**Background**

Small factories want to hand bench work such as machine loading, sorting and packing to a robot that works beside people. We need a six-axis collaborative robot arm with a two-finger parallel gripper. The operator runs the arms itself, two shifts a day, and its own technicians repair them. Typical work lies within two thirds of the reach; full load at full stretch comes only for short moments.

**Goals**

- Payload 5 kg at the tool face.
- Reach at least 650 mm from the base's vertical axis to the centre of the tool face.
- Each arm axis turns at 180°/s. Base and tool turn at least 300° either way.
- Repeatability ±0.2 mm.
- The gripper opens at least 75 mm, presses with at least 30 N and closes within 1.5 s.
- Without power, the arm does not sink and the gripper keeps its hold.
- One fault in the stop circuit must not keep the arm powered.
- Between base and tool face, nothing stands out that catches a sleeve.
- A technician can exchange one joint's drive without replacing or rewiring its neighbours.

**Constraints**

- Arm and gripper together weigh at most 15 kg, so that one person can move them.
- 600 a year, at a middle price.
- Bench: five M5 screws on a 110 mm circle, at 0, 60, 120, 240 and 300°.
- Tool face: ISO 9409-1-50-4-M6.
- The separate control cabinet gives 24 V DC, 500 W at most for moments, an RS-485 bus and a two-channel stop. Its cables end in round plugs, one of 20 mm with four contacts and one of 12 mm with six.
- Dry indoor use.
- The maker is a machine builder with machining, sheet-metal and assembly shops. Foundries, forges, plastics and rubber moulders, grinders, heat treaters, finishers and electronics assemblers supply it, and drive components are bought from catalogues.

**Design reasoning**

## What full stretch asks of the shoulder

I set the axis distances first. Shoulder to elbow is 284.5 up and 53.5 forward, or 289.5 mm. Elbow to wrist is 342.5 and 77.5, or 351 mm. Wrist pitch to tool face is 97 and 76, or 123 mm. In line they reach 764 mm. The forward offsets also let the forearm fold down in front of the upper arm, with their axes 131 mm apart at the wrist.

At full stretch the payload alone loads the shoulder (J2) with 5 × 9.81 × 0.764 = 37.5 N m. With the gripper and the links I estimate 75 N m at J2 and 39 N m at the elbow (J3). At the wrist pitch (J5) the payload at the tool face gives 5 × 9.81 × 0.123 = 6 N m.

## Choices that shape the arm

| Question | Taken | Rejected | What settles it |
|---|---|---|---|
| Joint gear | strain wave | planetary with 3 arcmin backlash | 3 arcmin at 764 mm is 0.67 mm at the tool |
| Joint sizes | three, two joints each | the largest at all six | 2.2 kg more in bought gears, bearings, motors and brakes: 15.2 kg |
| Cables | through the joints | loops outside | loops catch sleeves |
| Links | cored aluminium castings | milled from solid; carbon shells | cutters do not reach the curved hollows; carbon means 3,000 lay-ups a year with bonded metal seats |
| Finger guide | parallelogram links | linear slides | 75 mm of travel plus two 20 mm carriages needs 115 mm of rail at every opening; the linked gripper is 85 mm wide when shut, apart from its cable plug |
| Holding the grip | self-locking worm | spur gears with a brake | the brake would be one more part to fit and feed |

## One joint module in three sizes

Each module stacks a hat-type strain wave gear, crossed roller bearing, frameless motor, brake, two encoders and drive board round a hollow shaft. The flexspline is held and the rigid ring turns, so the ratio is 101. The gear diameters, 90, 80 and 70 mm, set the outside at 94, 83 and 75 mm.

| | J1, J2 | J3, J4 | J5, J6 |
|---|---|---|---|
| Gear, allowed mean / peak | 64 / 107 N m | 51 / 70 N m | 14 / 36 N m |
| Peak at the current limit | 103 N m | 68 N m | 34 N m |
| Motor, continuous × 101 × 0.8 | 101 N m | 52.5 N m | 20 N m |
| Brake × 101 | 131 N m | 91 N m | 50.5 N m |

So J2's motor and brake hold 75 N m, but its gear may see that for only part of a cycle. The next gear size would not fit the 94 mm joint.

Each link's neck slides over the output flange. Radial M3 screws clamp it: ten at 2.5 kN, friction 0.15 and radius 40.8 mm hold 153 N m at J1 and J2, against the 103 N m peak. A key clocks the link. Half bands cover the screws. One countersunk M2 screw holds each half, its flat head sunk 0.1 mm so that it lies under the band's curve. Domed M2.5 heads would stand 0.7 mm proud at J3 and J4, where the bands are 1.5 mm thick, and 0.2 mm at J1, J2 and J5.

## Wires that twist

A cable tube with an 8 mm bore runs through every module. The bus wires lie loose in it, tied on both sides of the joint. At J1, J4 and J6 they also coil over the output flange, which gives 350, 300 and 205 mm for 360° either way. J6 is the tightest: 360° / 0.205 m = 1,760°/m, against the 1,800°/m I allow for AWG24.

## Stopping and holding

The two stop channels open two switches in series in the main supply, so either one cuts all drives. Channel A alone feeds the brake coils. Before each start the cabinet is to close one channel at a time and read the rail back, which shows a shorted switch. A resistor in the base burns up to 195 W from a braking or sinking arm; the controller must keep hard braking below that.

## Gripper

A 0.24 N m gear motor turns a single-start worm between two toothed sectors of 80 teeth to the full turn. With an efficiency of 0.22 the cranks share 0.24 × 80 × 0.22 = 4.2 N m. On 55 mm cranks that is at least 38 N at each pad. The lead angle of 2.9° locks from a friction of about 0.05. Thrust bearings at both ends take the worm's push: 2 × 2.1 / 0.028 = 150 N.

## Materials and processes at 600 a year

| Pieces | Material | Process | What it asks of the shape |
|---|---|---|---|
| Base column, five links | aluminium A356 | cored sand casting, machined, painted | walls of 3.4 to 5.5 mm; necks and seats open to cutters |
| Base flange, motor and brake housings, cable tubes, tool collar, coupling | aluminium 6061-T6 | turned | round steps, relief grooves at bearing shoulders |
| Motor shafts, output flanges | aluminium 7075-T6 | turned, then milled or drilled | as above |
| Half bands, panel, rating plate, tie bars | aluminium 5052-H32 | laser-cut; bands and rating plate rolled, the bands' screw holes countersunk | constant thickness, save at those countersinks |
| Shields | galvanised steel | laser-cut | flat |
| Seal sleeves | 100Cr6 | turned, hardened, ground | plain cylinder |
| Tool flange, gripper frame, bridges, cranks, links, carriers, fingertips | aluminium 6061-T6 | milled, anodised | few set-ups |
| Worm; sectors | steel C45; phosphor bronze | turned and ground; milled and hobbed | steel runs on bronze |
| Gripper covers | ABS | injection moulding | draft, openings at the parting plane |
| Pads; neck keys | NBR; steel C45 | die-cut; sawn | plain outlines |
| Nine boards | FR4 | etched, assembled | centre hole in the six drives |

Gears, bearings, motors, brakes, encoders, seals, connectors and fasteners are bought.

## Building outward, repairing inward

Each module is built and wired on the bench. Assembly runs from the base outward: screw in a module, lay the next link's loom, plug it, slide the link over its key, clamp it, close that joint's bands, and fit the next module.

To exchange a joint, the technician removes its bands and radial screws, draws off the outer arm in one piece and parts a plug. The module's own screws are then reached through notches in the output flange. Once drawn out, it is freed and unplugged from the loom behind it.

## Check against the brief

- **Payload 5 kg at the tool face:** met on peak torque, 75 of 103 N m at J2 and 39 of 68 N m at J3. At full stretch J2's 75 N m exceeds the gear's allowed mean of 64 N m, so the controller limits the cycle's mean to 64 N m.
- **Reach 650 mm:** met, 764 mm; 717 mm with the tool pointing down.
- **180°/s:** to be tested under load. It needs 3,030 rpm, for which the motors are wound at 24 V. There 0.085 N m per r.m.s. ampere induces 22 V; whether the other 2 V drive the load's current must be worked out, and the winding changed if not.
- **300° either way:** met, 360° at base and tool. Wire life at J6 is to be tested.
- **±0.2 mm:** to be tested.
- **Gripper:** opening met, 84 mm. Force met by calculation, 38 N; the worm's friction is to be tested. Closing met, 46.5° at 45°/s, about 1 s.
- **Holding without power:** met for the arm by brake torque, 131 N m against 75 at J2 and 91 against 39 at J3. The worm's hold under vibration is to be tested.
- **Single stop fault:** to be tested. With two switches in series, either channel should cut the supply. If channel A sticks closed, the brakes close only when the drives switch their coils off, which has to be shown too. The buyer has yet to be asked whether the cabinet can test its channels singly.
- **Nothing that catches:** missed. The gripper cable's plug stands 19 mm out of the tool flange's side, behind the tool face, and its cable loops outside. Between base and tool flange no cable lies outside, and the band screws lie flush. Before release the tool socket must move to the centre of the flange's face, sunk below the pilot recess in which other tools centre, and feed the gripper through its coupling; the room there has to be worked out and may lengthen the gripper. The model still has the socket in the flange's side.
- **Joint exchange:** met by the layout.
- **Mass 15 kg:** met, 13.0 kg.
- **Bench and tool faces, bus and plugs:** met: five holes for M5 on 110 mm, four M6 on 50 mm, RS-485, plugs of 20 mm with four contacts and 12 mm with six.
- **500 W:** to be tested. J1 and J2 together at peak torque and full speed would give 2 × 103 × 3.14 = 647 W, so the controller limits the arm's whole draw to 500 W. The slow 12 A fuse allows 288 W continuously.
- **Dry indoor use:** met; the bands are not sealed.
- **Middle price:** not costed; castings and drive parts have to be priced before release.
- **Beside people:** not shown. Contact forces and pressures must be measured against ISO/TS 15066, and speed and torque limited to suit.
- **Two shifts a day:** not shown. Gear life must be worked out from a real cycle against the ratings of 52, 31 and 10 N m at 2,000 rpm, and the closed joints' heat tested.

Two more points stay open. In the closed fingers a load's centre lies 262 mm from J5, so 3 kg gives 7.7 N m. With about 2.4 N m from wrist and gripper that reaches J5's 10 N m life rating, and 5 kg would exceed even its allowed mean. At 38 N a pad, 3 kg needs a friction of 3 × 9.81 / (2 × 38) = 0.39 merely to hang still. A moving arm may drop it, so before release slip tests in motion must fix the load that the manual permits in the fingers, 3 kg at most and less if the gripper grows longer, and the acceleration that the controller allows with it. The arm also has no hard stops: only the controller's count of turns protects the wires. Each module still needs a stop at the ends of its range, a dragged one where it turns 360° either way.

design.py (build123d, millimetres) builds the pieces and their assembly, and ends with product, the parts list, where each made piece names the folder of its shop programs. Its other words: bodies: what moves as one, the first standing still; joins: how the copies of a body hold; joints: a tree, each at 0 in the pose drawn; stops: copies that meet at the end of a range; loops: pins that close a linkage; couples: gears, screws, belts and cables; order: each copy with the way it comes from, and how far; show: about six seconds of the product at work; stands: false if it is held, hung or bolted down; mounted: what a wall, door or bench holds; carries: the load of its use; yearly: how many are made in a year; spec: the ratings, loads, sizes and flows of such a product; drives: what moves each axis; tools: tool points with their payload; harnesses: wires and cables with their ends, holds and runs, cut to length. Part 1 of 4:

FILE: design.py
"""Six-axis collaborative arm with a two-finger parallel gripper."""
import math
from bisect import bisect
from functools import cache
from itertools import accumulate
from types import SimpleNamespace as Sizes

from build123d import *


# ---------------------------------------------------------------- axes
SHOULDER_HEIGHT = 267
UPPER_LENGTH, UPPER_OFFSET = 284.5, 53.5
FORE_LENGTH, ELBOW_OFFSET = 342.5, 77.5
FLANGE_DISTANCE, WRIST_OFFSET = 97, 76
POSE = (-31, -19, 0, -4, -45, 12)  # from the zero pose: upper arm upright, forearm and flange pointing down
RANGES = ((-360, 360), (-118, 120), (-225, 11), (-360, 360), (-97, 180), (-360, 360))
JOINT_SPEED = 180
RATIO = 101  # 200 teeth on the held flexspline, 202 on the turning rigid ring

# ---------------------------------------------------------------- skin
RL, RM, RS = 47, 41.5, 37.5  # outer radii at the large, medium and small joints
WALLS = (5.5, 3.4, 4.2, 3.4, 3.4, 3.4)
J1_SEAM = 155  # above the table
J2_SEAM, J3_SEAM, J5_SEAM = 74, 65, -3  # to the left of the arm's middle plane
J4_SEAM, J6_SEAM = 176, -66  # above the wrist's pitch axis
BAND_WIDTHS = (42, 37, 37, 41, 14, 33)
UPPER_BEND = 38  # the trunk leans forward into the elbow's barrel
KNEE_DROP = 82  # the elbow link's cross barrel lies this far down the forearm
CHEEK_ANGLE = 90 + math.degrees(math.atan2(KNEE_DROP, ELBOW_OFFSET))
KNEE_END = FORE_LENGTH - J4_SEAM - BAND_WIDTHS[3] - KNEE_DROP

# Planes that hold the y axis: x and z of the origin, lean of the v axis from z toward x, and the twist of the sections.
UPRIGHT = (0, 0, 0, 0)
TRUNK_BEND = (0, UPPER_LENGTH - UPPER_OFFSET / math.tan(math.radians(UPPER_BEND)), UPPER_BEND / 2, 0)
TRUNK_TOP = (UPPER_OFFSET, UPPER_LENGTH, UPPER_BEND, 0)
CHEEK_ROOT = (0, 0, CHEEK_ANGLE, 0)
CHEEK_TIP = (ELBOW_OFFSET, -KNEE_DROP, CHEEK_ANGLE, 0)
KNEE = (ELBOW_OFFSET, -KNEE_DROP, 180, 180 - CHEEK_ANGLE)

# Control sections of the links, from one joint ring to the next:
# plane, (y, v) of one edge, (y, v) of the other, half width square to the plane, fullness in y (0 an ellipse, 0.45 a flat cheek).
SHOULDER_ROWS = (
    (UPRIGHT, (RL, J1_SEAM - SHOULDER_HEIGHT), (-RL, J1_SEAM - SHOULDER_HEIGHT), RL, 0),
    (UPRIGHT, (RL, -92), (-RL, -92), RL, 0),
    (UPRIGHT, (46, -72), (-46, -61), RL, 0),
    (UPRIGHT, (23, -57), (-58, -12), RL, 0),
    (UPRIGHT, (18, -RL), (-65, 49), RL, 0),
    (UPRIGHT, (29, -RL), (-11, 48), RL, 0),
    (UPRIGHT, (J2_SEAM - BAND_WIDTHS[1], -RL), (J2_SEAM - BAND_WIDTHS[1], RL), RL, 0))
UPPER_ROWS = (
    (UPRIGHT, (J2_SEAM, RL), (J2_SEAM, -RL), RL, 0),
    (UPRIGHT, (77, RL), (90, -RL), RL, 0.4),
    (UPRIGHT, (80, RL), (106, -RL), RL, 0.4),
    (UPRIGHT, (80, 51), (109, 10), RL, 0.4),
    (UPRIGHT, (80, 56), (110, 95), 46, 0.4),
    (UPRIGHT, (79, 60), (112, 153), 45, 0.4),
    (UPRIGHT, (66, 61), (70, 157), 45, 0),
    (UPRIGHT, (5, 65), (51, 155), 44, 0),
    (UPRIGHT, (-48, 56), (44, 151), 43, 0),
    (UPRIGHT, (-50, 89), (42, 156), 43, 0),
    (UPRIGHT, (-43, 150), (38, 176), 43, 0),
    (TRUNK_BEND, (-51, -5), (39, 5), 44, 0),
    (TRUNK_TOP, (-87, -53), (6, -57), 43, 0),
    (TRUNK_TOP, (-94, -11), (-12, -47), 42, 0),
    (TRUNK_TOP, (-75, 50), (-11, -RM), 42, 0),
    (TRUNK_TOP, (-8, RM), (4, -RM), RM, 0),
    (TRUNK_TOP, (J3_SEAM - BAND_WIDTHS[2], RM), (J3_SEAM - BAND_WIDTHS[2], -RM), RM, 0))
ELBOW_ROWS = (
    (CHEEK_ROOT, (J3_SEAM, RM), (J3_SEAM, -RM), RM, 0),
    (CHEEK_ROOT, (67, RM), (78, -RM), RM, 0.35),
    (CHEEK_ROOT, (70, RM), (91, -RM), RM, 0.35),
    (CHEEK_ROOT, (70, 48), (94, 10), RM, 0.35),
    (CHEEK_TIP, (70, -48), (93, -10), RM, 0.35),
    (CHEEK_TIP, (69, -RM), (91, 45), RM, 0.35),
    (CHEEK_TIP, (58, -RM), (65, 45), 42, 0),
    (KNEE, (10, -43), (47, 41), 42, 0),
    (KNEE, (-45, -39), (42, 39), 42, 0),
    (KNEE, (-RM, 8), (RM, 41), RM, 0),
    (KNEE, (-RM, KNEE_END), (RM, KNEE_END), RM, 0))
FORE_ROWS = (
    (UPRIGHT, (RM, J4_SEAM), (-RM, J4_SEAM), RM, 0),
    (UPRIGHT, (RM, 158), (-RM, 160), RM, 0),
    (UPRIGHT, (45, 134), (-RM, 147), RM, 0),
    (UPRIGHT, (17, 131), (-43, 137), 40, 0.15),
    (UPRIGHT, (-41, 106), (-64, 115), 37, 0.3),
    (UPRIGHT, (-62, 66), (-85, 75), 37, 0.35),
    (UPRIGHT, (-62, 43), (-88, 5), 37, 0.4),
    (UPRIGHT, (-54, RS), (-89, -RS), RS, 0.4),
    (UPRIGHT, (-39, RS), (-57, -RS), RS, 0),
    (UPRIGHT, (J5_SEAM - BAND_WIDTHS[4], RS), (J5_SEAM - BAND_WIDTHS[4], -RS), RS, 0))
WRIST_TOP, WRIST_DOME, WRIST_CROWN = 41, 200, 15  # the tool barrel's closed end, its dome and its edge radius
STUB_LENGTH, STUB_SLOPE, STUB_CROWN = 54, 9, 18  # the wrist's stub on the pitch axis; its end slopes down toward the tool barrel
STUB_NOSE, STUB_NOSE_R = (60, 5), 31  # where its outline ends inside the tool barrel
DRAFT = 1.5
SECTION_POINTS, SECTION_STEP = 24, 7
# Shoulder, forearm and wrist have a tie mount in sight of their neck's mouth, 65 deep at most. The looms of the two long links are tied to the next module, before that goes in.
MOUNT_LINKS, MOUNT_PADS = (1, 4, 5), {1: (0.26, 180), 4: (0.2, 180)}  # share of the link's length, and angle round it
WRIST_PAD_X, MOUNT_PAD_R, MOUNT_PAD_H = 18, 7.5, 1.2


def polar(r, angle):
    return r * math.cos(math.radians(angle)), r * math.sin(math.radians(angle))


def blend(points, t):
    """The point at t (0 to 1) of the cubic B-spline that rounds off the polygon through points."""
    spans = len(points) - 3
    knots = [0, 0, 0, *range(spans + 1), spans, spans, spans]
    k = min(max(int(t * spans), 0), spans - 1)
    d = list(points[k:k + 4])
    for level in (1, 2, 3):
        for i in range(3, level - 1, -1):
            share = (t * spans - knots[k + i]) / (knots[k + i + 4 - level] - knots[k + i])
            d[i] = [a + (b - a) * share for a, b in zip(d[i - 1], d[i])]
    return d[3]


def on_section(row, angle):
    (x, z, lean, twist), (ay, av), (by, bv), half, full = row
    c, s = polar(1, angle + twist)
    up, ahead = polar(1, lean)
    v = (av + bv + (av - bv) * c) / 2
    return x + v * ahead + half * s * up, (ay + by + (ay - by) * c * (1 + full * s * s)) / 2, z + v * up - half * s * ahead


def on_skin(rows, t, angle, depth=0):
    """A point of a link's skin, or depth under it."""
    def at(t, angle):
        return Vector(*blend([on_section(row, angle) for row in rows], t))
    if not depth:
        return at(t, angle)
    inward = at(t, angle + 180) - at(t, angle)
    if 0 < t < 1:
        normal = (at(t + 0.001, angle) - at(t - 0.001, angle)).cross(at(t, angle + 1) - at(t, angle - 1))
        inward = normal * math.copysign(1, normal.dot(inward))
    return at(t, angle) + inward.normalized() * depth


def closed_curve(points):
    """A smooth ring through points, in four quarters."""
    n, p = len(points) // 4, points * 2
    ways = [((p[k + 1] - p[k - 1]) * 8 - (p[k + 2] - p[k - 2])) / 12 for k in range(0, 5 * n, n)]
    return Wire([Edge.make_spline(p[q * n:q * n + n + 1], [way / (q + 1) for way in ways[q:q + 2]], parameters=[k * (q + 1) for k in range(n + 1)], scale=False)
                 for q in range(4)])


@cache
def stations(rows):
    """Where a link's sections stand: at even steps, and closer together just behind the first ring."""
    fine = [[on_skin(rows, k / 200, angle) for angle in (0, 90, 180, 270)] for k in range(201)]
    run = [0, *accumulate(sum((q - p).length for p, q in zip(a, b)) / 4 for a, b in zip(fine, fine[1:]))]
    marks = [k - 3.5 * (1 - math.exp(-k / 4.5)) for k in range(round(run[-1] / SECTION_STEP) + 4)]
    spots = [(bisect(run, s := run[-1] * mark / marks[-1]) - 1, s) for mark in marks[1:-1]]
    return [0, *((i + (s - run[i]) / (run[i + 1] - run[i])) / 200 for i, s in spots), 1]


@cache
def link_body(rows, depth=0):
    """A link as one loft; with a depth, the room inside it."""
    return Solid.make_loft([closed_curve([on_skin(rows, t, 40 + 360 * k / SECTION_POINTS, depth) for k in range(SECTION_POINTS)]) for t in stations(rows)])

# ---------------------------------------------------------------- joint modules
# A module's z runs along its axis toward the output, from the moving seam.
FIT, MILLED_FIT = 0.015, 0.04  # a side: on a short turned spigot, and on long ones where the other face is milled
CLOSE_FIT, NECK_FIT = 0.005, 0.03  # a side: on the pilots that centre the gear and on bearing rings that slide, and in a link's neck, which its screws draw shut
GLUE = 0.025  # a side
# Of each ball bearing the ring on the motor shaft is pressed and the other slides; seals and bushes are sold oversize and drawn as fitted
# The warm aluminium shaft outgrows steel rings: the bearings on it have C3 clearance, and those in it are set with retaining compound.
SEAT_PRESS, JOURNAL_PRESS, PIN_PRESS = 0.005, 0.005, 0.03  # a side in housings and on shafts; across, in the holes of pins
LEAD_IN = 0.4
SEAM_GAP, BAND_SPLIT = 0.5, 0.1
BAND_SCREW, BAND_SCREW_Z, BAND_SCREW_SINK = 2, -13, 0.1  # countersunk, and sunk so far that its flat head lies under the band's curve; an M2.5 head is deeper than the thinnest band
NECK_END, NECK_SCREW_Z = -9.3, -4.7
# A neck's screws clamp it without play (ten at 2.5 kN and a friction of 0.15: 153 N m at J1 and J2, 134 at J3 and J4; six: 70 at J5 and J6).
# One key clocks it, in a slot that is open toward the joint. Alone it would bear the peak torque, with 94 MPa on its flanks at J1 and J2.
NECK_KEY_W, NECK_KEY_H, NECK_KEY_L, NECK_KEY_ANGLE = 8, 7, 8, 180  # DIN 6880 key steel
NECK_SLOT_W, NECK_SLOT_END = NECK_KEY_W + 0.02, -0.4
# Beside the tool barrel no cutter reaches the wrist's neck: that arc and its shoulder are cast back, and the band lies on the milled rest
CAST_RELIEF, CAST_RELIEF_ANGLE, CAST_RELIEF_RAMP = 1.5, 30, 12
RELIEF_W, RELIEF_DEPTH = 0.9, 0.15  # the groove at a bearing's shoulder takes the turning tool's radius away
OUTPUT_FACE, COLLAR_END, SHOULDER_STEP = 2, 5, 1.5
BEARING_FACE, RING_SEAT = -10, -9.5
INNER_PILOT, OUTER_PILOT = 2, 1.5  # the output flange's lip reaches over the roller bearing's inner ring, the flexspline's collar into its outer ring
FLANGE_T, WALL_T, FLOOR_T, CUP_SPIGOT = 4.5, 3.5, 3, 7
SEAT_LENGTH, SEAT_THREAD = 15, 9.5
GEAR_SCREW, MOUNT_SCREW, SCALLOP_R = 16, 25, 3.3
POST_ANGLES, CUP_ANGLES, BRAKE_ANGLES = (0, 120, 240), (45, 135, 225, 315), (30, 150, 270)
SHAFT_R, SHAFT_BORE_R, NOSE_R, TAIL_R = 10, 6, 9, 8.5
DISC_SEAT_R, DISC_FLATS, FLATS_FROM = 9.75, 17.4, 3.5
TUBE_R, TUBE_WAIST_R, TUBE_BORE_R, TUBE_HEAD_R, TUBE_END = 5, 4.85, 4, 6.5, -3.6
KEY, KEY_LENGTH, KEY_Z, KEY_DEPTH = 3, 8, -13.3, 1.8
MOTOR_BEARING, TUBE_BEARING, SEAL = (20, 27, 4), (10, 15, 4), (20, 26, 4)  # 6704, 6700, G 20 x 26 x 4
SEAL_SLEEVE = (2 * NOSE_R + 0.01, SEAL[0], 5.5)  # the hardened track of the seal's lip, bonded on behind the wave generator
MOTOR_SEAT_R, TUBE_SEAT_R, JOURNAL_R = MOTOR_BEARING[1] / 2 + CLOSE_FIT, TUBE_BEARING[1] / 2 - SEAT_PRESS, SHAFT_R + JOURNAL_PRESS
RING_CORNER = 0.1  # the smallest that the ball bearings' catalogue allows
SHIM = (24.6, 26.8, 0.3)  # chosen from 0.1 to 0.5 to leave the motor shaft 0.05 of end play
SHIM_SEAT = 3 - MOTOR_BEARING[2] - SHIM[2]  # from the brake housing's face
CODE_DISC_R, CODE_DISC_HUB, CODE_DISC_FACE, CODE_TRACK_R = 13, 3.5, -2.1, 11  # z from the shield: the hub seats on the shaft's shoulder, the face is 1.4 from its read head
READ_HEAD, READ_PEG, READ_PEG_Y, READ_PEG_HOLE = (6, 14, 1.5), (1.1, 1.2), 5.8, 1.2
MAGNET_R, MAGNET_ENDS, MAGNET_READER_R = 7.5, (-0.8, -4.4), 9.5  # its lip seats on the tube's end
HUB_SPRING, HUB_SLIT = 0.05, 0.6  # a side, on the slit hub of the code disc, which comes off by a puller
SADDLE, SADDLE_FOOT = (6.2, 6, 5.5), (8, 12, 1.5)  # the tie mount is bonded to the output flange, so that no hole passes the gear's seals
POST_H, STANDOFF_THREAD, BOARD_T, BOARD_HOLE_R, LEAD_NOTCH = 5, 4.2, 1.6, 5, 7
STANDOFFS = {"Standoff": (POST_H, 4), "Shield standoff": (POST_H, 6), "Tie bar standoff": (20, 5)}  # height and stud
OUTLET_ANGLE, TIE_BAR_W, TIE_BAR_T, TIE_SLOT, TIE_SLOT_Y = 300, 7, 1.5, (3.6, 1.6), 3  # the bar holds the bus on the joint's fixed side
LOOM_TIE_Y = 13  # along the bars of J3 and J4, toward the inlet: the tie of the loom that arrives
COILS = {0: (1.5, 15, 23), 3: (1.5, 13, 18), 5: (1, 13, 12)}  # the bus over the output flanges that turn all round: turns, inner radius and height
FLAT_INLET, FLAT_INLET_ANGLE, INLET_PEGS, INLET_PEG_D = (10.3, 1.2), 42, ((7.18, 5), (7.18, -5)), 1.7  # J5's side-entry Nano-Fit socket
BOARD_MOUNT_R = 11.5  # at J5 the cheek is too flat for a bar, and a tie mount stands on the board
GAP_PAD = (16, 12)  # leads the bridges' heat into the shield and on to the housing
TORQUE_CONSTANT, GEAR_EFFICIENCY = 0.085, 0.8  # N m an ampere, wound for 3030 rpm at 24 V


def module(name, r, size, ring_r, ring_pitch_r, flex_r, ring_w, bearing_w, brim, stator_r, gap_r, rotor_r, stack, winding, brake_r, brake_t, **more):
    """The sizes of one joint module, stacked up from those of its gear, motor and brake."""
    s = Sizes(**{k: v for k, v in locals().items() if k != "more"}, **more)
    s.mount_r, s.seat_r, s.race_r = s.gear_r - 3, s.gear_r - 6.5, ring_r + 1
    s.gear_angles = [360 * (k + 0.5) / s.gear_holes for k in range(s.gear_holes)]
    s.housing_angles = s.gear_angles[s.gear_holes // 4::s.gear_holes // 2]
    s.mount_angles = [a for a in s.gear_angles if a not in s.housing_angles]
    s.neck_r = s.gear_r - 0.7
    s.rim_r, s.key_r = s.neck_r - s.neck_wall, ring_r + INNER_PILOT + 0.2
    s.barrel_r, s.post_r, s.lead_r = stator_r + 2.5, stator_r - 1.3, stator_r - 3
    s.brake_screw_r, s.saddle_r = brake_r - 2.3, ring_pitch_r - 9
    s.peak = min(s.gear_peak, math.floor(s.peak_amps * TORQUE_CONSTANT * RATIO * GEAR_EFFICIENCY))
    s.ring_face = RING_SEAT + ring_w
    s.brim_face = BEARING_FACE - bearing_w
    s.housing_face = s.brim_face - brim
    s.seat_face = s.housing_face - FLANGE_T
    s.screw_seat = s.seat_face - (SEAT_THREAD - 1) + MOUNT_SCREW
    s.front_bearing, s.sleeve_seat = s.housing_face - 1.5, s.housing_face + 3
    s.cam_rear = s.sleeve_seat + SEAL_SLEEVE[2]
    s.stack_front = s.seat_face - winding
    s.stack_rear = s.stack_front - stack
    s.cup_face = s.stack_rear - winding - 1
    s.cup_depth = FLOOR_T + brake_t + 0.5
    s.shield_rear = s.cup_face - s.cup_depth - s.shield_t
    s.shaft_front, s.shaft_rear = s.ring_face - 0.8, s.shield_rear - 0.3
    s.board_face = s.shield_rear - POST_H
    return s


# Mounting faces of SHG-20, SHG-17 and SHG-14 hat gears: 90 with 12 holes on 84, 80 with 12 on 74, 70 with 8 on 64.
TEN = (30, 60, 90, 120, 150, 210, 240, 270, 300, 330)  # a neck's screws keep clear of its key and of the neighbouring barrel, which lies at 0
LARGE = module("large", RL, 20, 35, 31, 25.5, 7.5, 17.5, 3, 35, 25.5, 20, 18, 5, 28, 12, gear_r=45, gear_holes=12, output_screws=16,
               neck_wall=3.5, neck_angles=TEN, shield_t=1.5, bridges_at=(1, 21),
               rated=52, gear_mean=64, gear_peak=107, motor_nm=1.25, steady_amps=11, peak_amps=15, brake_nm=1.3)
MEDIUM = module("medium", RM, 17, 30, 27, 21.5, 6.5, 16, 3, 30, 21.5, 17, 14, 4, 24.5, 12, gear_r=40, gear_holes=12, output_screws=16,
                neck_wall=3.5, neck_angles=TEN, shield_t=1.5, bridges_at=(0, 21),
                rated=31, gear_mean=51, gear_peak=70, motor_nm=0.65, steady_amps=7, peak_amps=10, brake_nm=0.9)
SMALL = module("small", RS, 14, 25, 22, 18, 6, 14, 2.5, 25, 17.5, 13, 8, 4, 19.5, 10, gear_r=35, gear_holes=8, output_screws=8,
               neck_wall=3, neck_angles=(54, 90, 126, 234, 270, 306), shield_t=0.5, bridges_at=(0, 18),
               rated=10, gear_mean=14, gear_peak=36, motor_nm=0.25, steady_amps=2.2, peak_amps=5, brake_nm=0.5)
MODULES = (LARGE, LARGE, MEDIUM, MEDIUM, SMALL, SMALL)
PITCH_BAND_T = 2  # the narrow band at J5 rides on the wrist's neck and runs clear of the gear

# Zero pose: the origins of base, shoulder, upper arm, elbow link, forearm, wrist and tool, and each joint's seam and axis.
FOREARM_X, WRIST_Z = UPPER_OFFSET + ELBOW_OFFSET, SHOULDER_HEIGHT + UPPER_LENGTH - FORE_LENGTH
SEAMS = (Vector(0, 0, J1_SEAM), Vector(0, J2_SEAM, SHOULDER_HEIGHT), Vector(UPPER_OFFSET, J3_SEAM, SHOULDER_HEIGHT + UPPER_LENGTH),
         Vector(FOREARM_X, 0, WRIST_Z + J4_SEAM), Vector(FOREARM_X, J5_SEAM, WRIST_Z), Vector(FOREARM_X + WRIST_OFFSET, 0, WRIST_Z + J6_SEAM))
ORIGINS = (Vector(), Vector(0, 0, SHOULDER_HEIGHT), Vector(0, 0, SHOULDER_HEIGHT), Vector(UPPER_OFFSET, 0, SHOULDER_HEIGHT + UPPER_LENGTH),
           Vector(FOREARM_X, 0, WRIST_Z), Vector(FOREARM_X, 0, WRIST_Z), SEAMS[5])
AXES = ((0, 0, 1), (0, 1, 0), (0, 1, 0), (0, 0, -1), (0, 1, 0), (0, 0, -1))
SEAT_CLOCKS = (-62, -79, CHEEK_ANGLE - 60, 122, -90, 12)  # about each axis, from forward
NECK_CLOCKS = (-1, -90, CHEEK_ANGLE - 90, 6, 0, 180)
BAND_OFFSETS = (0, -66, 54, 65, 70, -42)  # from the middle of a half band to its screw
SEATS = [Plane(SEAMS[k] - ORIGINS[k], (1, 0, 0), AXES[k]).location * Rot(0, 0, SEAT_CLOCKS[k]) for k in range(6)]
NECKS = [Plane(SEAMS[k] - ORIGINS[k + 1], (1, 0, 0), AXES[k]).location * Rot(0, 0, NECK_CLOCKS[k]) for k in range(6)]
LINK_ROWS = {1: SHOULDER_ROWS, 2: UPPER_ROWS, 3: ELBOW_ROWS, 4: FORE_ROWS}

# ---------------------------------------------------------------- base
BASE_R, BASE_T, BASE_BOLT_R, BASE_BOLT_ANGLES = 63, 9, 55, (0, 60, 120, 240, 300)
FOOT_BORE_R, FOOT_PILOT, FOOT_H, FOOT_SCREW_R, FOOT_ANGLES = 38, 3, 13, 42.5, (30, 90, 140, 220, 270, 330)
WELL_R, WELL_FLOOR, BASE_BOARD_R, BASE_POST_R = 35, 5, 32, 28
DUMP_RESISTOR, DUMP_AT, DUMP_SCREW_Y, DUMP_NOTCH = (15.8, 20.7, 5), (-24.8, 0), -5, (-16.3, 38)  # TO-247 case on the well's floor, in a notch of the board
DUMP_PAD_T, THERMOSTAT, THERMOSTAT_TAB, M3_WASHER = 0.2, (10.2, 12.5, 4.4), (2.8, 3.7, 1.3), (3.2, 7, 0.5)  # a TO-220 case under the resistor's screw; its tab before and behind the hole
SPRING_WASHER = (3.1, 6.2, 0.8)  # DIN 127 B, pressed flat; with it the screw's tip stays inside the mounting face
RATING_PLATE_SPAN, RATING_PLATE_Z, RATING_PLATE_H, RATING_PLATE_T = 54, 65, 36, 0.3
BLOCK_FACE, BLOCK_W, BLOCK_TOP, BLOCK_WALL, BLOCK_SIDE, PANEL_T = -52, 44, 46, 4, 3.2, 1.5
POWER_AT, SIGNAL_AT, PANEL_SCREWS = (8, 31), (-12, 25), ((-15, 39.5), (17, 14))  # y, z
POWER_D, SIGNAL_D, POWER_PLUG_L, SIGNAL_PLUG_L, SOCKET_REAR = 20, 12, 52, 32, -7
SOCKETS = {POWER_D: Sizes(flange=24, thread=13, nut=23), SIGNAL_D: Sizes(flange=15, thread=9.5, nut=14)}  # GX20-4 and GX12-6 aviation connectors
PLUG_FLUTES, POWER_CABLE_D, BOOT_L = 24, 8, 22

# ---------------------------------------------------------------- tool flange, ISO 9409-1-50-4-M6
TOOL_FACE = FLANGE_DISTANCE + J6_SEAM  # the body is flush with the wrist
BOSS_R, BOSS_H, PILOT_R, TOOL_BOLT_R, NOTCH_R = 31.5, 6, 15.75, 25, 4
BULGE_R, BULGE_W, BULGE_BLEND, SOCKET_FLAT, SOCKET_FLAT_FROM, SOCKET_Z = 44.75, 27, 4.5, 43, 9, 16
BOSS_EDGE, BODY_EDGE = 1, 0.5
WINDOW, WINDOW_AT, WINDOW_DEPTH = (17, 6.5, 2.2), -23, 1
COLLAR_R, COLLAR_DEPTH, COLLAR_T, COLLAR_SCREW_R = 33.5, 11, 3, 28
COLLAR_STEP = NECK_SLOT_END - 0.2  # the key's slot runs out through it
TOOL_POCKET_R, TOOL_POCKET_END, TOOL_BOSS_R = 25, 22.5, 5.5
TOOL_BOARD, TOOL_BOARD_SCREW = (45, 22), 19.5
COLLAR_ANGLES, TOOL_BOLT_ANGLES = tuple(22.5 + 45 * k for k in range(8)), (45, 135, 225, 315)

# ---------------------------------------------------------------- gripper: z from the tool face, the fingers open along y
CRANK_PIVOT, INNER_PIVOT, LINK_LENGTH = (35, 62), (20, 77), 55
PAD_FACE, STROKE, CRANK_ANGLE = -27, 84, 20  # pad from the crank's tip; the crank from the tool axis
CRANK_SHUT, CRANK_OPEN = (math.degrees(math.asin((gap / 2 - PAD_FACE - CRANK_PIVOT[0]) / LINK_LENGTH)) for gap in (0, STROKE))
KNUCKLE = (INNER_PIVOT[0] - CRANK_PIVOT[0], INNER_PIVOT[1] - CRANK_PIVOT[1])
CRANK_KNEE, CRANK_WAIST = (11.5, 31), 11
LINK_W, EYE_R, PIN_D, BUSH_D, SIDE_PLAY = 12, 5, 4, 5.5, 0.2
FORK_GAP, FORK_END, FORK_SHOULDER, FORK_FILLET = 10.4, 24, 36, 3
CARRIER_W, CARRIER_SLOT_END, CARRIER_TOP = 22, 22, 33
TIP_W, TIP_T, TIP_FROM, TIP_TO, TIP_SCREWS, PAD_T = 32, 4, 17, 58, ((-5, 28), (5, 28)), 1.5
TIP_CORNER, PAD_INSET = 3, 1
TIP_BACK = PAD_FACE + PAD_T + TIP_T
COUPLING_R, COUPLING_TOP = 37, 3
COUPLING_FLOOR = 0.2  # clear of the flange's boss: the coupling seats on its rim, under its two screws
FRAME_GAP, FRAME_T, FRAME_FOOT_Y, FRAME_WINDOW = 24, 5, 22, (17, 26)
BRIDGE_Z, NOSE_Z, BRIDGE_T, BRIDGE_SCREW_Y, NOSE_SCREW_Y, MOTOR_SCREW_R = 38, 82, 6, 19, 8, 10.5
BRIDGE_SLOT, BRIDGE_SLOT_END, NOSE_HOLE = 6.4, 8.7, 7.5  # the sectors swing through the slots
GEAR_MOTOR_D, GEAR_MOTOR_L, GEAR_MOTOR_PILOT, GEAR_MOTOR_BOSS, GEAR_MOTOR_SHAFT, GEAR_MOTOR_FLAT = 32, 34, 13, 2, 5, (6.5, 13)
WORM_MODULE, SECTOR_TEETH, SECTOR_T, SECTOR_CUT, SECTOR_PIN, BACKLASH = 0.7, 80, 5, 15, 11, 0.12
# The worm lies between two F5-12M thrust bearings (static rating 1200 N; the grip pushes with 150 to 250 N), with less end play than the motor's shaft has.
# Its journal slides in an MR105, which so takes side load only.
THRUST_BEARING, THRUST_WASHER_T, WORM_BEARING, WORM_END_PLAY = (5, 12, 4), 1.3, (5, 10, 4), 0.1
WORM_SHIM = (5, 10, 0.5)  # DIN 988, chosen from 0.2 to 0.8 to set that end play
WORM_HUB, WORM_SHOULDER = (BRIDGE_Z + GEAR_MOTOR_BOSS + THRUST_BEARING[2] + WORM_END_PLAY, 51), NOSE_Z - THRUST_BEARING[2] - WORM_SHIM[2]
WORM_HUB_R, WORM_THREAD, SET_SCREW_Z = 6, (54, 70), 47.5
SECTOR_SLOT = (SECTOR_PIN + 4, SECTOR_T + 0.1)  # in the crank: its end and its width
HELIX = 2.88  # one start, in lithium grease: it locks itself from a friction of 0.05 on, and keeps the grip without power
STOP_PIN_D, STOP_PIN_AT, STOP_FACE_END = 3, 14.5, 20  # along the flank of a sector, which meets the pin when the fingers are open
SECTOR_SPREAD = 180 * SECTOR_CUT / SECTOR_TEETH
SECTOR_SHIFT = 180 / SECTOR_TEETH  # across one start, the second sector meshes half a tooth later
AXIAL_MODULE = WORM_MODULE / math.cos(math.radians(HELIX))
SECTOR_R = AXIAL_MODULE * SECTOR_TEETH / 2
WORM_R, WORM_LEAD = CRANK_PIVOT[0] - SECTOR_R, math.pi * AXIAL_MODULE
WORM_NECK_R, WORM_JOURNAL_D = WORM_R - 2 * WORM_MODULE, WORM_BEARING[0] - 2 * CLOSE_FIT  # the journal is ground to g6
COVER_X, COVER_WALL, COVER_EDGE, COVER_CORNER, COVER_DRAFT, COVER_GAP = 26, 2, 11, 14, 1.5, 0.15
COVER_SIDE = ((32, -12), (42.5, 62), (38, 108))  # three points of its arc
COVER_SCREWS = tuple((side * y, z) for y, z in ((23, 27), (27, 54), (27, 80)) for side in (1, -1))
COVER_SLOT = ((-1, 54), (6.8, 55), (6.8, 73), (17.5, 93), (17.5, 120), (-1, 120))  # x, z
INLET_Y, INLET_Z, INLET_D = 41.7, 33, 8  # the socket that the covers clamp between them
PLUG_EXIT, PLUG_RIBS, PLUG_RIB_GAP, TOOL_CABLE_D = (0, 20, 12), (9.5, 12, 14.5, 17), 1, 4.5
GRIPPER_BOARD, GRIPPER_BOARD_Z, GRIPPER_BOARD_SCREWS, THIN_BOARD_T, WASHER_T = (36, 50), 54, ((-14, 20), (14, 20), (14, -6), (-14, -6)), 1, 1

# ---------------------------------------------------------------- electrics
VOLTS, BRAKE_AMPS, TOOL_AMPS, DUMP_OHMS = 24, 0.21, 0.6, 3.9
MAIN_FUSE, WRIST_FUSE, TOOL_FUSE, PORT_FUSE, SAFE_FUSE, DUMP_FUSE = 12, 5, 2, 1.5, 2, 3
BUS_AMPS = (8.4, 6.3, 3.9, 2.7, 1.8, 1.2, TOOL_AMPS)  # into J1 to J6 and the tool board, at the usual 200 W
FUSED, SAFE, PHASES = "+24V_OUT", "+24V_SAFE", ("U", "V", "W")
HEAVY_BUS, TOOL_BUS = ("+24V", "+24V", "+24V", "BUS_A", None, "GND", "GND", "GND", "BUS_B", SAFE), ("+24V", "BUS_A", "GND", "BUS_B")
LIGHT_BUS = (*TOOL_BUS, SAFE)
ELBOW_OUTLET, TOOL_OUTLET = tuple(net or FUSED for net in HEAVY_BUS), (FUSED, *TOOL_BUS[1:])
STOP_A, STOP_B, COOL = "+24V_STOP", "STOP_B", "STOP_B_COOL"  # the stop button's two channels; the second goes on through the dump resistor's thermostat
POWER_INLET, SIGNAL_INLET = ("+24V_IN", "+24V_IN", "GND", "GND"), (STOP_A, "BUS_A", "BUS_B", "GND", "RAIL_BACK", STOP_B)
TOOL_PORT = (FUSED, FUSED, "GND", "GND", "TOOL_A", "TOOL_B", "OUT0", "OUT1", "IN0", "IN1", "AIN0", "AIN1")
READ_PORT = ("+5V", "GND", "CS_MOTOR", "SCK", "MOSI", "MISO_MOTOR")
GRIPPER_PORT, GRIPPER_MOTOR = ("+24V", "+24V", "GND", "GND", "BUS_A", "BUS_B"), (*PHASES, "+3V3", "GND", "HALL_U", "HALL_V", "HALL_W")

# ---------------------------------------------------------------- fasteners
# Screws of gears, seats and necks are of class 12.9; screws and the set screw are fitted with threadlocker, but those of the gripper's ABS covers dry.
PITCH = {2: 0.4, 2.5: 0.45, 3: 0.5, 4: 0.7, 6: 1, 8: 1}
CLEARANCE = {2: 2.4, 2.5: 2.9, 3: 3.4, 4: 4.5, 5: 5.5, 6: 6.6}
CAP_HEAD, HEX_KEY = {2: 3.8, 2.5: 4.5, 3: 5.5}, {2: 1.5, 2.5: 2, 3: 2.5}
SMALL_KEY, SUNK_HEAD, BUTTON_HEAD = {2: 1.3, 2.5: 1.5, 3: 2, 4: 2.5, 6: 4}, 2.24, {2.5: (4.7, 1.4), 6: (10.5, 3.3)}
FLIP = Rot(180, 0, 0)
UP = (Align.CENTER, Align.CENTER, Align.MIN)


# ================================================================ features
def chamfered(corners):
    """A turned profile (r, z); a third number chamfers that corner."""
    out = []
    for k, (r, z, *size) in enumerate(corners):
        for other in (corners[k - 1], corners[(k + 1) % len(corners)]) if size else ():
            share = size[0] / math.dist((r, z), other[:2])
            out.append((r + (other[0] - r) * share, z + (other[1] - z) * share))
        if not size:
            out.append((r, z))
    return list(dict.fromkeys(out))


def section(corners):
    return Face(Wire.make_polygon([(r, 0, z) for r, z in chamfered(corners)]))


def turned(corners):
    return Solid.revolve(section(corners), 360, Axis.Z)


def ring(inner, outer, z0, z1):
    return turned([(inner, z0), (outer, z0), (outer, z1), (inner, z1)])


def relief(r, shoulder, way, outside, width=RELIEF_W):
    """The groove in a seat of radius r, which runs from its shoulder this way along z."""
    return Sizes(r=r, shoulder=shoulder, way=way, outside=outside, width=width, root=r - RELIEF_DEPTH if outside else r + RELIEF_DEPTH)


def grooved(reliefs):
    """What the relief grooves take away."""
    return [ring(*sorted((g.root, 2 * g.r - g.root)), g.shoulder, g.shoulder + g.way * g.width) for g in reliefs]


def rounded(corners):
    """A flat outline (x, y); a third number rounds that corner."""
    with BuildSketch() as outline:
        with BuildLine():
            Polyline([c[:2] for c in corners], close=True)
        make_face()
        for x, y, *radius in corners:
            if radius:
                fillet(outline.vertices().sort_by_distance((x, y, 0))[0], radius[0])
    return outline.sketch


def around(r, angles, z):
    return [Rot(0, 0, a) * Pos(r, 0, z) for a in angles]


def radial(r, angles, z):
    return [place * Rot(0, 90, 0) for place in around(r, angles, z)]


def flipped(places):
    return [place * FLIP for place in places]


def plain(places, d, depth, sink=0, ream=False, blind=False):
    """Holes that enter against the z of their places."""
    return [Sizes(place=p, d=d, depth=depth, sink=sink, ream=ream, blind=blind, tap=0, thread=0) for p in places]


def sunk(places, screw, depth):
    return plain(places, CLEARANCE[screw], depth, sink=SUNK_HEAD * screw)


def tapped(places, screw, thread, blind=True, depth=0):
    return [Sizes(place=p, d=screw - PITCH[screw], depth=depth or thread + 2 * PITCH[screw] * blind, sink=0, ream=False, blind=blind, tap=screw, thread=thread) for p in places]


def drilled(holes):
    """What the holes take away."""
    tools = []
    for h in holes:
        r, end = h.d / 2, -h.depth - (0 if h.blind else 0.4)
        if h.tap:
            wall = [(h.tap / 2, 0.2), (h.tap / 2, -h.thread), (r, -h.thread), (r, end)] if h.blind else [(h.tap / 2, 0.2), (h.tap / 2, end)]
        else:
            wall = [(h.sink / 2 + 0.2, 0.2), (r, r - h.sink / 2), (r, end)] if h.sink else [(r, 0.2), (r, end)]
        point = 0.6 * r if h.blind and not h.ream else 0
        tools.append(h.place * turned([(0, 0.2), *wall, (0, end - point)]))
    return tools


# ================================================================ links
def neck_radius(k):
    return RS - PITCH_BAND_T if k == 4 else MODULES[k].neck_r


def pitch_band_screws(r):
    return radial(r, (90 + BAND_OFFSETS[4], 270 - BAND_OFFSETS[4]), -(BAND_WIDTHS[4] - SEAM_GAP) / 2)


def neck_holes(k):
    """Radial holes in the neck that sits on the output of joint k."""
    s, r = MODULES[k], neck_radius(k)
    holes = sunk([NECKS[k] * p for p in radial(r, s.neck_angles, NECK_SCREW_Z)], 3, r - s.rim_r)
    return holes + (tapped([NECKS[k] * p for p in pitch_band_screws(r)], BAND_SCREW, r - s.rim_r, blind=False) if k == 4 else [])


def neck_slot(s):
    """The key's slot through a neck's wall, with a lead-in."""
    half = [(NECK_SLOT_W / 2 + 2 * LEAD_IN, NECK_END - LEAD_IN), (NECK_SLOT_W / 2, NECK_END + LEAD_IN), (NECK_SLOT_W / 2, NECK_SLOT_END)]
    outline = Face(Wire.make_polygon([(s.key_r, side * y, z) for side in (1, -1) for y, z in half[::side]]))
    return Rot(0, 0, NECK_KEY_ANGLE) * Solid.extrude(outline, (s.r - s.key_r, 0, 0))


def cast_relief():
    """What the wrist's neck lacks beside the tool barrel."""
    floor, rim, ramp = neck_radius(4) - CAST_RELIEF, RS + 1, CAST_RELIEF_ANGLE + CAST_RELIEF_RAMP
    inner, outer = ([polar(r, k * angle) for k in (-1, 0, 1)] for r, angle in ((floor, CAST_RELIEF_ANGLE), (rim, -ramp)))
    outline = Face(Wire([Edge.make_three_point_arc(*inner), Edge.make_line(inner[2], outer[0]), Edge.make_three_point_arc(*outer), Edge.make_line(outer[2], inner[0])]))
    with BuildPart() as setback:
        extrude(Pos(0, 0, CAST_RELIEF) * outline, SEAT_LENGTH, dir=(0, 0, -1), taper=-1.1)
        add(ring(0, RS + 0.3, -SEAT_LENGTH, CAST_RELIEF), mode=Mode.INTERSECT)
    return NECKS[4] * setback.part


def seat_holes(k):
    """Threads in the seat that carries the module of joint k."""
    s = MODULES[k]
    return tapped([SEATS[k] * p for p in around(s.mount_r, s.mount_angles, s.seat_face)], 3, SEAT_THREAD)


def hull(r0, centre, r1):
    """The outline round two circles, the first about the origin."""
    way, spread = math.degrees(math.atan2(centre[1], centre[0])), math.degrees(math.acos((r0 - r1) / math.hypot(*centre)))
    a, b, c = (Vector(*polar(r0, way + t)) for t in (spread, 180, -spread))
    d, e, f = (Vector(*centre) + Vector(*polar(r1, way + t)) for t in (-spread, 0, spread))
    return Face(Wire([Edge.make_three_point_arc(a, b, c), Edge.make_line(c, d), Edge.make_three_point_arc(d, e, f), Edge.make_line(f, a)]))


def stub_end(depth):
    return Plane((0, STUB_LENGTH, 0), (*polar(1, -STUB_SLOPE), 0), (*polar(1, 90 - STUB_SLOPE), 0)).offset(-depth)


@cache
def wrist_body(depth=0):
    """The stub on the pitch axis and the tool barrel; with a depth, the room inside them."""
    with BuildPart() as wrist:
        outline = hull(RS - depth, STUB_NOSE[::-1], STUB_NOSE_R - depth)
        extrude(Plane.ZX * outline, 70, taper=DRAFT)
        split(bisect_by=stub_end(depth), keep=Keep.BOTTOM)
        if depth:
            split(bisect_by=Plane.ZX.offset(depth))
        fillet(wrist.faces().sort_by(Axis.Y)[-1].edges(), STUB_CROWN - depth)
        with BuildPart():
            r, foot, top = RS - depth, J6_SEAM + BAND_WIDTHS[5], WRIST_TOP - depth
            with BuildSketch(Plane.XZ.shift_origin((WRIST_OFFSET, 0, 0))) as half:
                with BuildLine():
                    dome = CenterArc((0, WRIST_TOP - WRIST_DOME), WRIST_DOME - depth, 90, -math.degrees(math.asin(r / (WRIST_DOME - depth))))
                    Polyline((0, top), (0, foot), (r, foot), dome @ 1)
                make_face()
                fillet(half.vertices().sort_by_distance((r, top))[0], WRIST_CROWN - depth)
            revolve(axis=Axis((WRIST_OFFSET, 0, 0), (0, 0, 1)))
        if not depth:
            add(NECKS[4] * ring(0, RS, 0, -J5_SEAM))
    return wrist.part


def connector_block(inset, setback):
    with BuildPart() as block:
        with BuildSketch(Plane.YZ.offset(BLOCK_FACE + setback)):
            with Locations((0, (BASE_T + BLOCK_TOP) / 2)):
                Rectangle(BLOCK_W - 2 * inset, BLOCK_TOP - BASE_T - 2 * inset)
        extrude(amount=20, taper=-DRAFT)
    return block.part


@cache
def column_body(depth=0):
    """The base column with its connector block; with a depth, the room inside."""
    with BuildPart() as column:
        add(ring(0, RL - depth, BASE_T, J1_SEAM - BAND_WIDTHS[0]))
        if not depth:
            add(connector_block(0, 0))
            split(bisect_by=Plane.XY.offset(BASE_T))
    return column.part


def skin(n, depth=0):
    """Link n, from 0 for the base column to 5 for the wrist."""
    return link_body(LINK_ROWS[n], depth) if n in LINK_ROWS else wrist_body(depth) if n else column_body(depth)


def link_mount(n):
    """The flat pad inside link n that its tie mount is bonded to; x runs along the loom."""
    depth = WALLS[n] + MOUNT_PAD_H
    if n == 5:
        return stub_end(depth).location * Pos(WRIST_PAD_X, 0) * FLIP
    rows, (t, angle) = LINK_ROWS[n], MOUNT_PADS[n]
    outside, pad, ahead = on_skin(rows, t, angle), on_skin(rows, t, angle, depth), on_skin(rows, t + 0.01, angle)
    inward = (pad - outside).normalized()
    return Plane(pad, inward.cross(ahead - outside).cross(inward), inward).location


@cache
def room(n):
    """The cored hollow of link n, narrowed by a collar at the neck, a seat ring for the next module and, in a short link, the tie mount's pad."""
    s = MODULES[n]
    with BuildPart() as core:
        add(skin(n, WALLS[n]))
        seat_r, end = s.seat_r - SHOULDER_STEP, s.seat_face - SEAT_LENGTH
        add(SEATS[n] * ring(seat_r, s.r - 1, end, 0), mode=Mode.SUBTRACT)
        add(SEATS[n] * ring(0, seat_r, end, s.seat_face))
        if n:
            neck = MODULES[n - 1]
            collar_r = neck.rim_r - SHOULDER_STEP
            add(NECKS[n - 1] * ring(collar_r, neck.r + 1, -1, COLLAR_END), mode=Mode.SUBTRACT)
            add(NECKS[n - 1] * ring(0, collar_r, NECK_END, COLLAR_END + 2))
        else:
            add(ring(FOOT_BORE_R - SHOULDER_STEP, RL - 1, 0, BASE_T + FOOT_H), mode=Mode.SUBTRACT)
            add(connector_block(BLOCK_SIDE, BLOCK_WALL))
        if n in MOUNT_LINKS:
            add(link_mount(n) * turned([(0, 0), (MOUNT_PAD_R, 0), (MOUNT_PAD_R + 2, -3), (0, -3)]), mode=Mode.SUBTRACT)
    return core.part


@cache
def shell(n):
    """Link n with its neck on the joint before it and its seat for the joint after it."""
    neck, seat = MODULES[n - 1], MODULES[n]
    with BuildPart() as link:
        add(skin(n))
        if n:
            add(NECKS[n - 1] * ring(0, neck_radius(n - 1), NECK_END, 0))
        if -BAND_WIDTHS[n] < seat.seat_face:
            add(SEATS[n] * ring(0, seat.gear_r, -BAND_WIDTHS[n], seat.seat_face))
        else:
            add(SEATS[n] * ring(0, seat.gear_r + SIDE_PLAY, seat.seat_face, 0), mode=Mode.SUBTRACT)
        add(room(n), mode=Mode.SUBTRACT)
        add(SEATS[n] * bore(seat.seat_r, seat.seat_face, seat.seat_face - SEAT_LENGTH - 0.5), mode=Mode.SUBTRACT)
        add(drilled(seat_holes(n)), mode=Mode.SUBTRACT)
        if n:
            add(NECKS[n - 1] * bore(neck.rim_r, NECK_END, OUTPUT_FACE), mode=Mode.SUBTRACT)
            add([NECKS[n - 1] * neck_slot(neck), *drilled(neck_holes(n - 1))], mode=Mode.SUBTRACT)
    return link.part


def bore(r, mouth, end):
    """A bore with a lead-in at its mouth."""
    lead = math.copysign(LEAD_IN, end - mouth)
    return turned([(0, mouth - lead), (r + 2 * LEAD_IN, mouth - lead), (r, mouth + lead), (r, end), (0, end)])


def on_panel(y, z, out=0):
    return Pos(BLOCK_FACE - out, y, z) * Rot(0, -90, 0)


def foot_holes():
    return tapped(flipped(around(FOOT_SCREW_R, FOOT_ANGLES, BASE_T)), 4, 8)


def block_holes():
    return tapped([on_panel(*p) for p in PANEL_SCREWS], 2.5, BLOCK_WALL, blind=False)


def block_window():
    way = Vector(*SIGNAL_AT) - Vector(*POWER_AT)
    return Plane.YZ.offset(BLOCK_FACE) * Pos(*POWER_AT) * hull(SOCKETS[POWER_D].flange / 2 + 0.3, (way.X, way.Y), SOCKETS[SIGNAL_D].flange / 2 + 0.3)


def make_base_column():
    with BuildPart() as column:
        add(shell(0))
        add(bore(FOOT_BORE_R, BASE_T, BASE_T + FOOT_PILOT), mode=Mode.SUBTRACT)
        extrude(block_window(), BLOCK_WALL + 0.5, dir=(1, 0, 0), mode=Mode.SUBTRACT)
        add(drilled(foot_holes() + block_holes()), mode=Mode.SUBTRACT)
    return column.part


def make_shoulder():
    return shell(1)


def make_upper_arm():
    return shell(2)


def make_elbow_link():
    return shell(3)


def make_forearm():
    return shell(4)


def make_wrist():
    setback = cast_relief()
    with BuildPart() as wrist:
        add(shell(5))
        add(setback, mode=Mode.SUBTRACT)
    return wrist.part


def band_sizes(k):
    """Outer radius, thickness, width and the screw's z of the band at joint k, about its middle."""
    width = BAND_WIDTHS[k] - SEAM_GAP
    return (RS, PITCH_BAND_T, width, 0) if k == 4 else (MODULES[k].r, MODULES[k].r - MODULES[k].gear_r, width, BAND_SCREW_Z + SEAM_GAP + width / 2)


def band_seat(k):
    r, _, _, screw_z = band_sizes(k)
    return radial(r - BAND_SCREW_SINK, [BAND_OFFSETS[k]], screw_z)[0]


def band_hole(k):
    return sunk([band_seat(k)], BAND_SCREW, band_sizes(k)[1] - BAND_SCREW_SINK)

def make_half_band(k):
    r, t, width, _ = band_sizes(k)
    with BuildPart() as band:
        revolve(Rot(0, 0, BAND_SPLIT - 90) * section([(r - t, -width / 2), (r, -width / 2), (r, width / 2), (r - t, width / 2)]), Axis.Z, 180 - 2 * BAND_SPLIT)
        add(drilled(band_hole(k)), mode=Mode.SUBTRACT)
    return band.part


# ================================================================ base
def base_flange_profile():
    spigot = FOOT_BORE_R - FIT
    return [(0, 0), (BASE_R, 0, 0.5), (BASE_R, BASE_T, 1), (spigot, BASE_T), (spigot, BASE_T + 2, LEAD_IN), (WELL_R, BASE_T + 2, 0.3), (WELL_R, WELL_FLOOR), (0, WELL_FLOOR)]


def base_flange_holes():
    """From above, and from below."""
    return (plain(around(BASE_BOLT_R, BASE_BOLT_ANGLES, BASE_T), CLEARANCE[5], BASE_T) + tapped(around(BASE_POST_R, POST_ANGLES, WELL_FLOOR), 2.5, WELL_FLOOR, blind=False)
            + tapped([Pos(*DUMP_AT, WELL_FLOOR) * Pos(0, DUMP_SCREW_Y)], 3, WELL_FLOOR, blind=False),
            sunk(flipped(around(FOOT_SCREW_R, FOOT_ANGLES, 0)), 4, BASE_T))


def make_base_flange():
    with BuildPart() as flange:
        revolve(section(base_flange_profile()), Axis.Z)
        add(drilled(sum(base_flange_holes(), [])), mode=Mode.SUBTRACT)
    return flange.part


def panel_outline():
    with BuildSketch() as outline:
        with Locations((0, (BASE_T + BLOCK_TOP) / 2)):
            RectangleRounded(BLOCK_W - 1, BLOCK_TOP - BASE_T - 1, 2)
        for at, d in ((POWER_AT, POWER_D + 0.2), (SIGNAL_AT, SIGNAL_D + 0.2), *((p, CLEARANCE[2.5]) for p in PANEL_SCREWS)):
            with Locations(at):
                Circle(d / 2, mode=Mode.SUBTRACT)
    return outline.sketch


def make_connector_panel():
    with BuildPart() as panel:
        extrude(panel_outline(), PANEL_T)
    return panel.part


def make_panel_socket(d):
    r, flange, front = d / 2, SOCKETS[d].flange / 2, SOCKETS[d].thread
    with BuildPart() as socket:
        revolve(section([(0, SOCKET_REAR), (r, SOCKET_REAR), (r, -2), (flange, -2), (flange, 0), (r, 0), (r, front, 0.3), (r - 1.3, front), (r - 1.3, 1), (0, 1)]), Axis.Z)
    return socket.part


def make_panel_nut(d):
    with BuildPart() as nut:
        with BuildSketch():
            RegularPolygon(SOCKETS[d].nut / 2, 6, major_radius=False)
            Circle(d / 2, mode=Mode.SUBTRACT)
        extrude(amount=2)
    return nut.part


def make_cable_plug(d, length):
    """Aviation plug: fluted coupling ring, body and cable clamp."""
    r, front = d / 2, SOCKETS[d].thread
    with BuildPart() as plug:
        revolve(section([(0, 1.2), (r - 1.4, 1.2), (r - 1.4, front), (r, front), (r, 4.5), (r + 1.5, 4.5, 0.4), (r + 1.5, front + 3.5, 0.6), (r - 0.3, front + 3.5), (r - 0.3, length - 14),
                         (r - 1.5, length - 8), (r - 1.5, length, 0.5), (0, length)]), Axis.Z)
        with BuildSketch(Plane.XY.offset(4)):
            with PolarLocations(r + 1.7, PLUG_FLUTES):
                Circle(0.5)
        extrude(amount=10, mode=Mode.SUBTRACT)
        with BuildSketch(Plane.XY.offset(length - 7)):
            RectangleRounded(d + 2, 5, 1.5)
            Circle(r - 0.5)
        extrude(amount=6)
        with Locations([Pos(side * (r - 1), 0, length - 4) * Rot(90, 0, 0) for side in (1, -1)]):
            Cylinder(1.8, 9)
    return plug.part


def make_power_plug_boot():
    """The rubber sleeve that keeps the cable from kinking behind its clamp."""
    r = POWER_CABLE_D / 2
    with BuildPart() as boot:
        revolve(section([(r + 0.2, 0), (r + 2, 0), (r + 1.3, BOOT_L, 0.4), (r + 0.2, BOOT_L)]), Axis.Z)
    return boot.part


def make_rating_plate():
    half = RATING_PLATE_H / 2
    with BuildPart() as plate:
        revolve(Rot(0, 0, -RATING_PLATE_SPAN / 2) * section([(RL, -half), (RL + RATING_PLATE_T, -half), (RL + RATING_PLATE_T, half), (RL, half)]), Axis.Z, RATING_PLATE_SPAN)
    return plate.part


def make_dump_resistor(thickness=DUMP_RESISTOR[2]):
    with BuildPart() as resistor:
        Box(*DUMP_RESISTOR[:2], thickness, align=UP)
        with Locations((0, DUMP_SCREW_Y)):
            Hole(1.8)
    return resistor.part


def make_resistor_pad():
    return make_dump_resistor(DUMP_PAD_T)


def make_thermostat():
    before, behind, t = THERMOSTAT_TAB
    with BuildPart() as thermostat:
        with Locations((0, behind)):
            Box(THERMOSTAT[0], before + behind, t, align=(Align.CENTER, Align.MAX, Align.MIN))
            Box(*THERMOSTAT, align=(Align.CENTER, Align.MIN, Align.MIN))
        Hole(1.8)
    return thermostat.part


def make_base_board():
    with BuildPart() as board:
        with BuildSketch():
            Circle(BASE_BOARD_R)
            with Locations((DUMP_NOTCH[0], 0)):
                RectangleRounded(BASE_BOARD_R, DUMP_NOTCH[1], 2, align=(Align.MAX, Align.CENTER), mode=Mode.SUBTRACT)
            with Locations(around(BASE_POST_R, POST_ANGLES, 0)):
                Circle(1.35, mode=Mode.SUBTRACT)
        extrude(amount=BOARD_T)
    return board.part


# ================================================================ joint modules: made pieces
def motor_housing_profile(s):
    face, rear, hub = s.housing_face, s.cup_face - CUP_SPIGOT, s.housing_face + 7.5
    pilot, bore_r, rim, web = s.ring_r - 1 - CLOSE_FIT, s.stator_r + GLUE, s.stator_r - 0.8, s.front_bearing + MOTOR_BEARING[2]
    return [(SEAL[1] / 2, hub, LEAD_IN), (16, hub, LEAD_IN), (16, face + 1.2), (pilot, face + 1.2, 0.3), (pilot, face), (s.gear_r, face, 0.3), (s.gear_r, s.seat_face, 0.3),
            (s.seat_r - FIT, s.seat_face), (s.seat_r - FIT, s.seat_face - 2.5), (s.seat_r - 0.5, s.seat_face - 3), (s.barrel_r, s.seat_face - 3), (s.barrel_r, rear, 0.3),
            (bore_r, rear, LEAD_IN), (bore_r, s.stack_front), (rim, s.stack_front), (rim, face - WALL_T), (MOTOR_SEAT_R, face - WALL_T, LEAD_IN),
            (MOTOR_SEAT_R, web), (12.3, web), (12.3, hub - SEAL[2]), (SEAL[1] / 2, hub - SEAL[2])]


def motor_housing_holes(s):
    """Along the axis, and radial."""
    return (plain(around(s.mount_r, s.mount_angles, s.housing_face), CLEARANCE[3], FLANGE_T) + tapped(around(s.mount_r, s.housing_angles, s.housing_face), 3, FLANGE_T, blind=False),
            sunk(radial(s.barrel_r, CUP_ANGLES, s.cup_face - 3), 2.5, 2.5))


def motor_housing_reliefs(s):
    return [relief(MOTOR_SEAT_R, s.front_bearing + MOTOR_BEARING[2], -1, False)]


def make_motor_housing(s):
    with BuildPart() as housing:
        revolve(section(motor_housing_profile(s)), Axis.Z)
        add(grooved(motor_housing_reliefs(s)), mode=Mode.SUBTRACT)
        add(drilled(sum(motor_housing_holes(s), [])), mode=Mode.SUBTRACT)
    return housing.part


def brake_housing_profile(s):
    """From the face toward the motor; the boss holds the shaft's rear bearing."""
    seat, pocket, shoulder = MOTOR_SEAT_R, s.stator_r - 5, SHIM_SEAT
    return [(seat, 3, LEAD_IN), (15.5, 3, 0.3), (15.5, 0), (s.stator_r, 0, LEAD_IN), (s.stator_r, -CUP_SPIGOT), (s.barrel_r, -CUP_SPIGOT, 0.3), (s.barrel_r, -s.cup_depth, LEAD_IN),
            (pocket, -s.cup_depth, LEAD_IN), (pocket, -FLOOR_T), (12.3, -FLOOR_T), (12.3, shoulder), (seat, shoulder)]


def brake_housing_holes(s):
    """Along the axis, and radial."""
    return (tapped(flipped(around(s.post_r, POST_ANGLES, -s.cup_depth)), 2.5, 5) + tapped(flipped(around(s.brake_screw_r, BRAKE_ANGLES, -FLOOR_T)), 2, FLOOR_T, blind=False),
            tapped(radial(s.stator_r, CUP_ANGLES, -3), 2.5, 4.4))


def lead_notch(inner):
    """The way of motor and brake leads, open to the rim at -x."""
    return Pos(-inner - LEAD_NOTCH / 2, 0) * hull(LEAD_NOTCH / 2, (-20, 0), LEAD_NOTCH / 2)


def brake_housing_reliefs():
    return [relief(MOTOR_SEAT_R, SHIM_SEAT, 1, False)]


def make_brake_housing(s):
    with BuildPart() as housing:
        revolve(section(brake_housing_profile(s)), Axis.Z)
        add(grooved(brake_housing_reliefs()), mode=Mode.SUBTRACT)
        extrude(lead_notch(s.lead_r - 3), 20, both=True, mode=Mode.SUBTRACT)
        add(drilled(sum(brake_housing_holes(s), [])), mode=Mode.SUBTRACT)
    return housing.part


def motor_shaft_profile(s):
    front, rear, recess, seat = s.shaft_front, s.shaft_rear, TUBE_SEAT_R, s.rotor_r - GLUE
    nose, tail, disc_end = NOSE_R - FIT, TAIL_R + JOURNAL_PRESS, s.shield_rear + CODE_DISC_HUB
    return [(recess, front, 0.3), (nose, front, 0.3), (nose, s.sleeve_seat), (JOURNAL_R, s.sleeve_seat, 0.3), (JOURNAL_R, s.front_bearing), (SHAFT_R + 1, s.front_bearing),
            (SHAFT_R + 1, s.stack_front + 3), (s.rotor_r + 1, s.stack_front + 3, 0.3), (s.rotor_r + 1, s.stack_front + 1), (seat, s.stack_front + 1), (seat, s.stack_rear - 1, LEAD_IN),
            (SHAFT_R + 1, s.stack_rear - 1), (SHAFT_R + 1, s.cup_face + 3), (JOURNAL_R, s.cup_face + 3), (JOURNAL_R, s.cup_face - 1.5), (DISC_SEAT_R, s.cup_face - 2),
            (DISC_SEAT_R, disc_end, LEAD_IN), (tail, disc_end), (tail, rear, 0.3), (recess, rear, 0.3), (recess, rear + TUBE_BEARING[2]), (SHAFT_BORE_R + 0.5, rear + TUBE_BEARING[2]),
            (SHAFT_BORE_R, rear + TUBE_BEARING[2] + 0.5), (SHAFT_BORE_R, front - TUBE_BEARING[2] - 0.5), (SHAFT_BORE_R + 0.5, front - TUBE_BEARING[2]), (recess, front - TUBE_BEARING[2])]


def motor_shaft_reliefs(s):
    return [relief(JOURNAL_R, s.front_bearing, 1, True), relief(TUBE_SEAT_R, s.shaft_front - TUBE_BEARING[2], 1, False),
            relief(JOURNAL_R, s.cup_face + 3, -1, True), relief(TUBE_SEAT_R, s.shaft_rear + TUBE_BEARING[2], -1, False)]
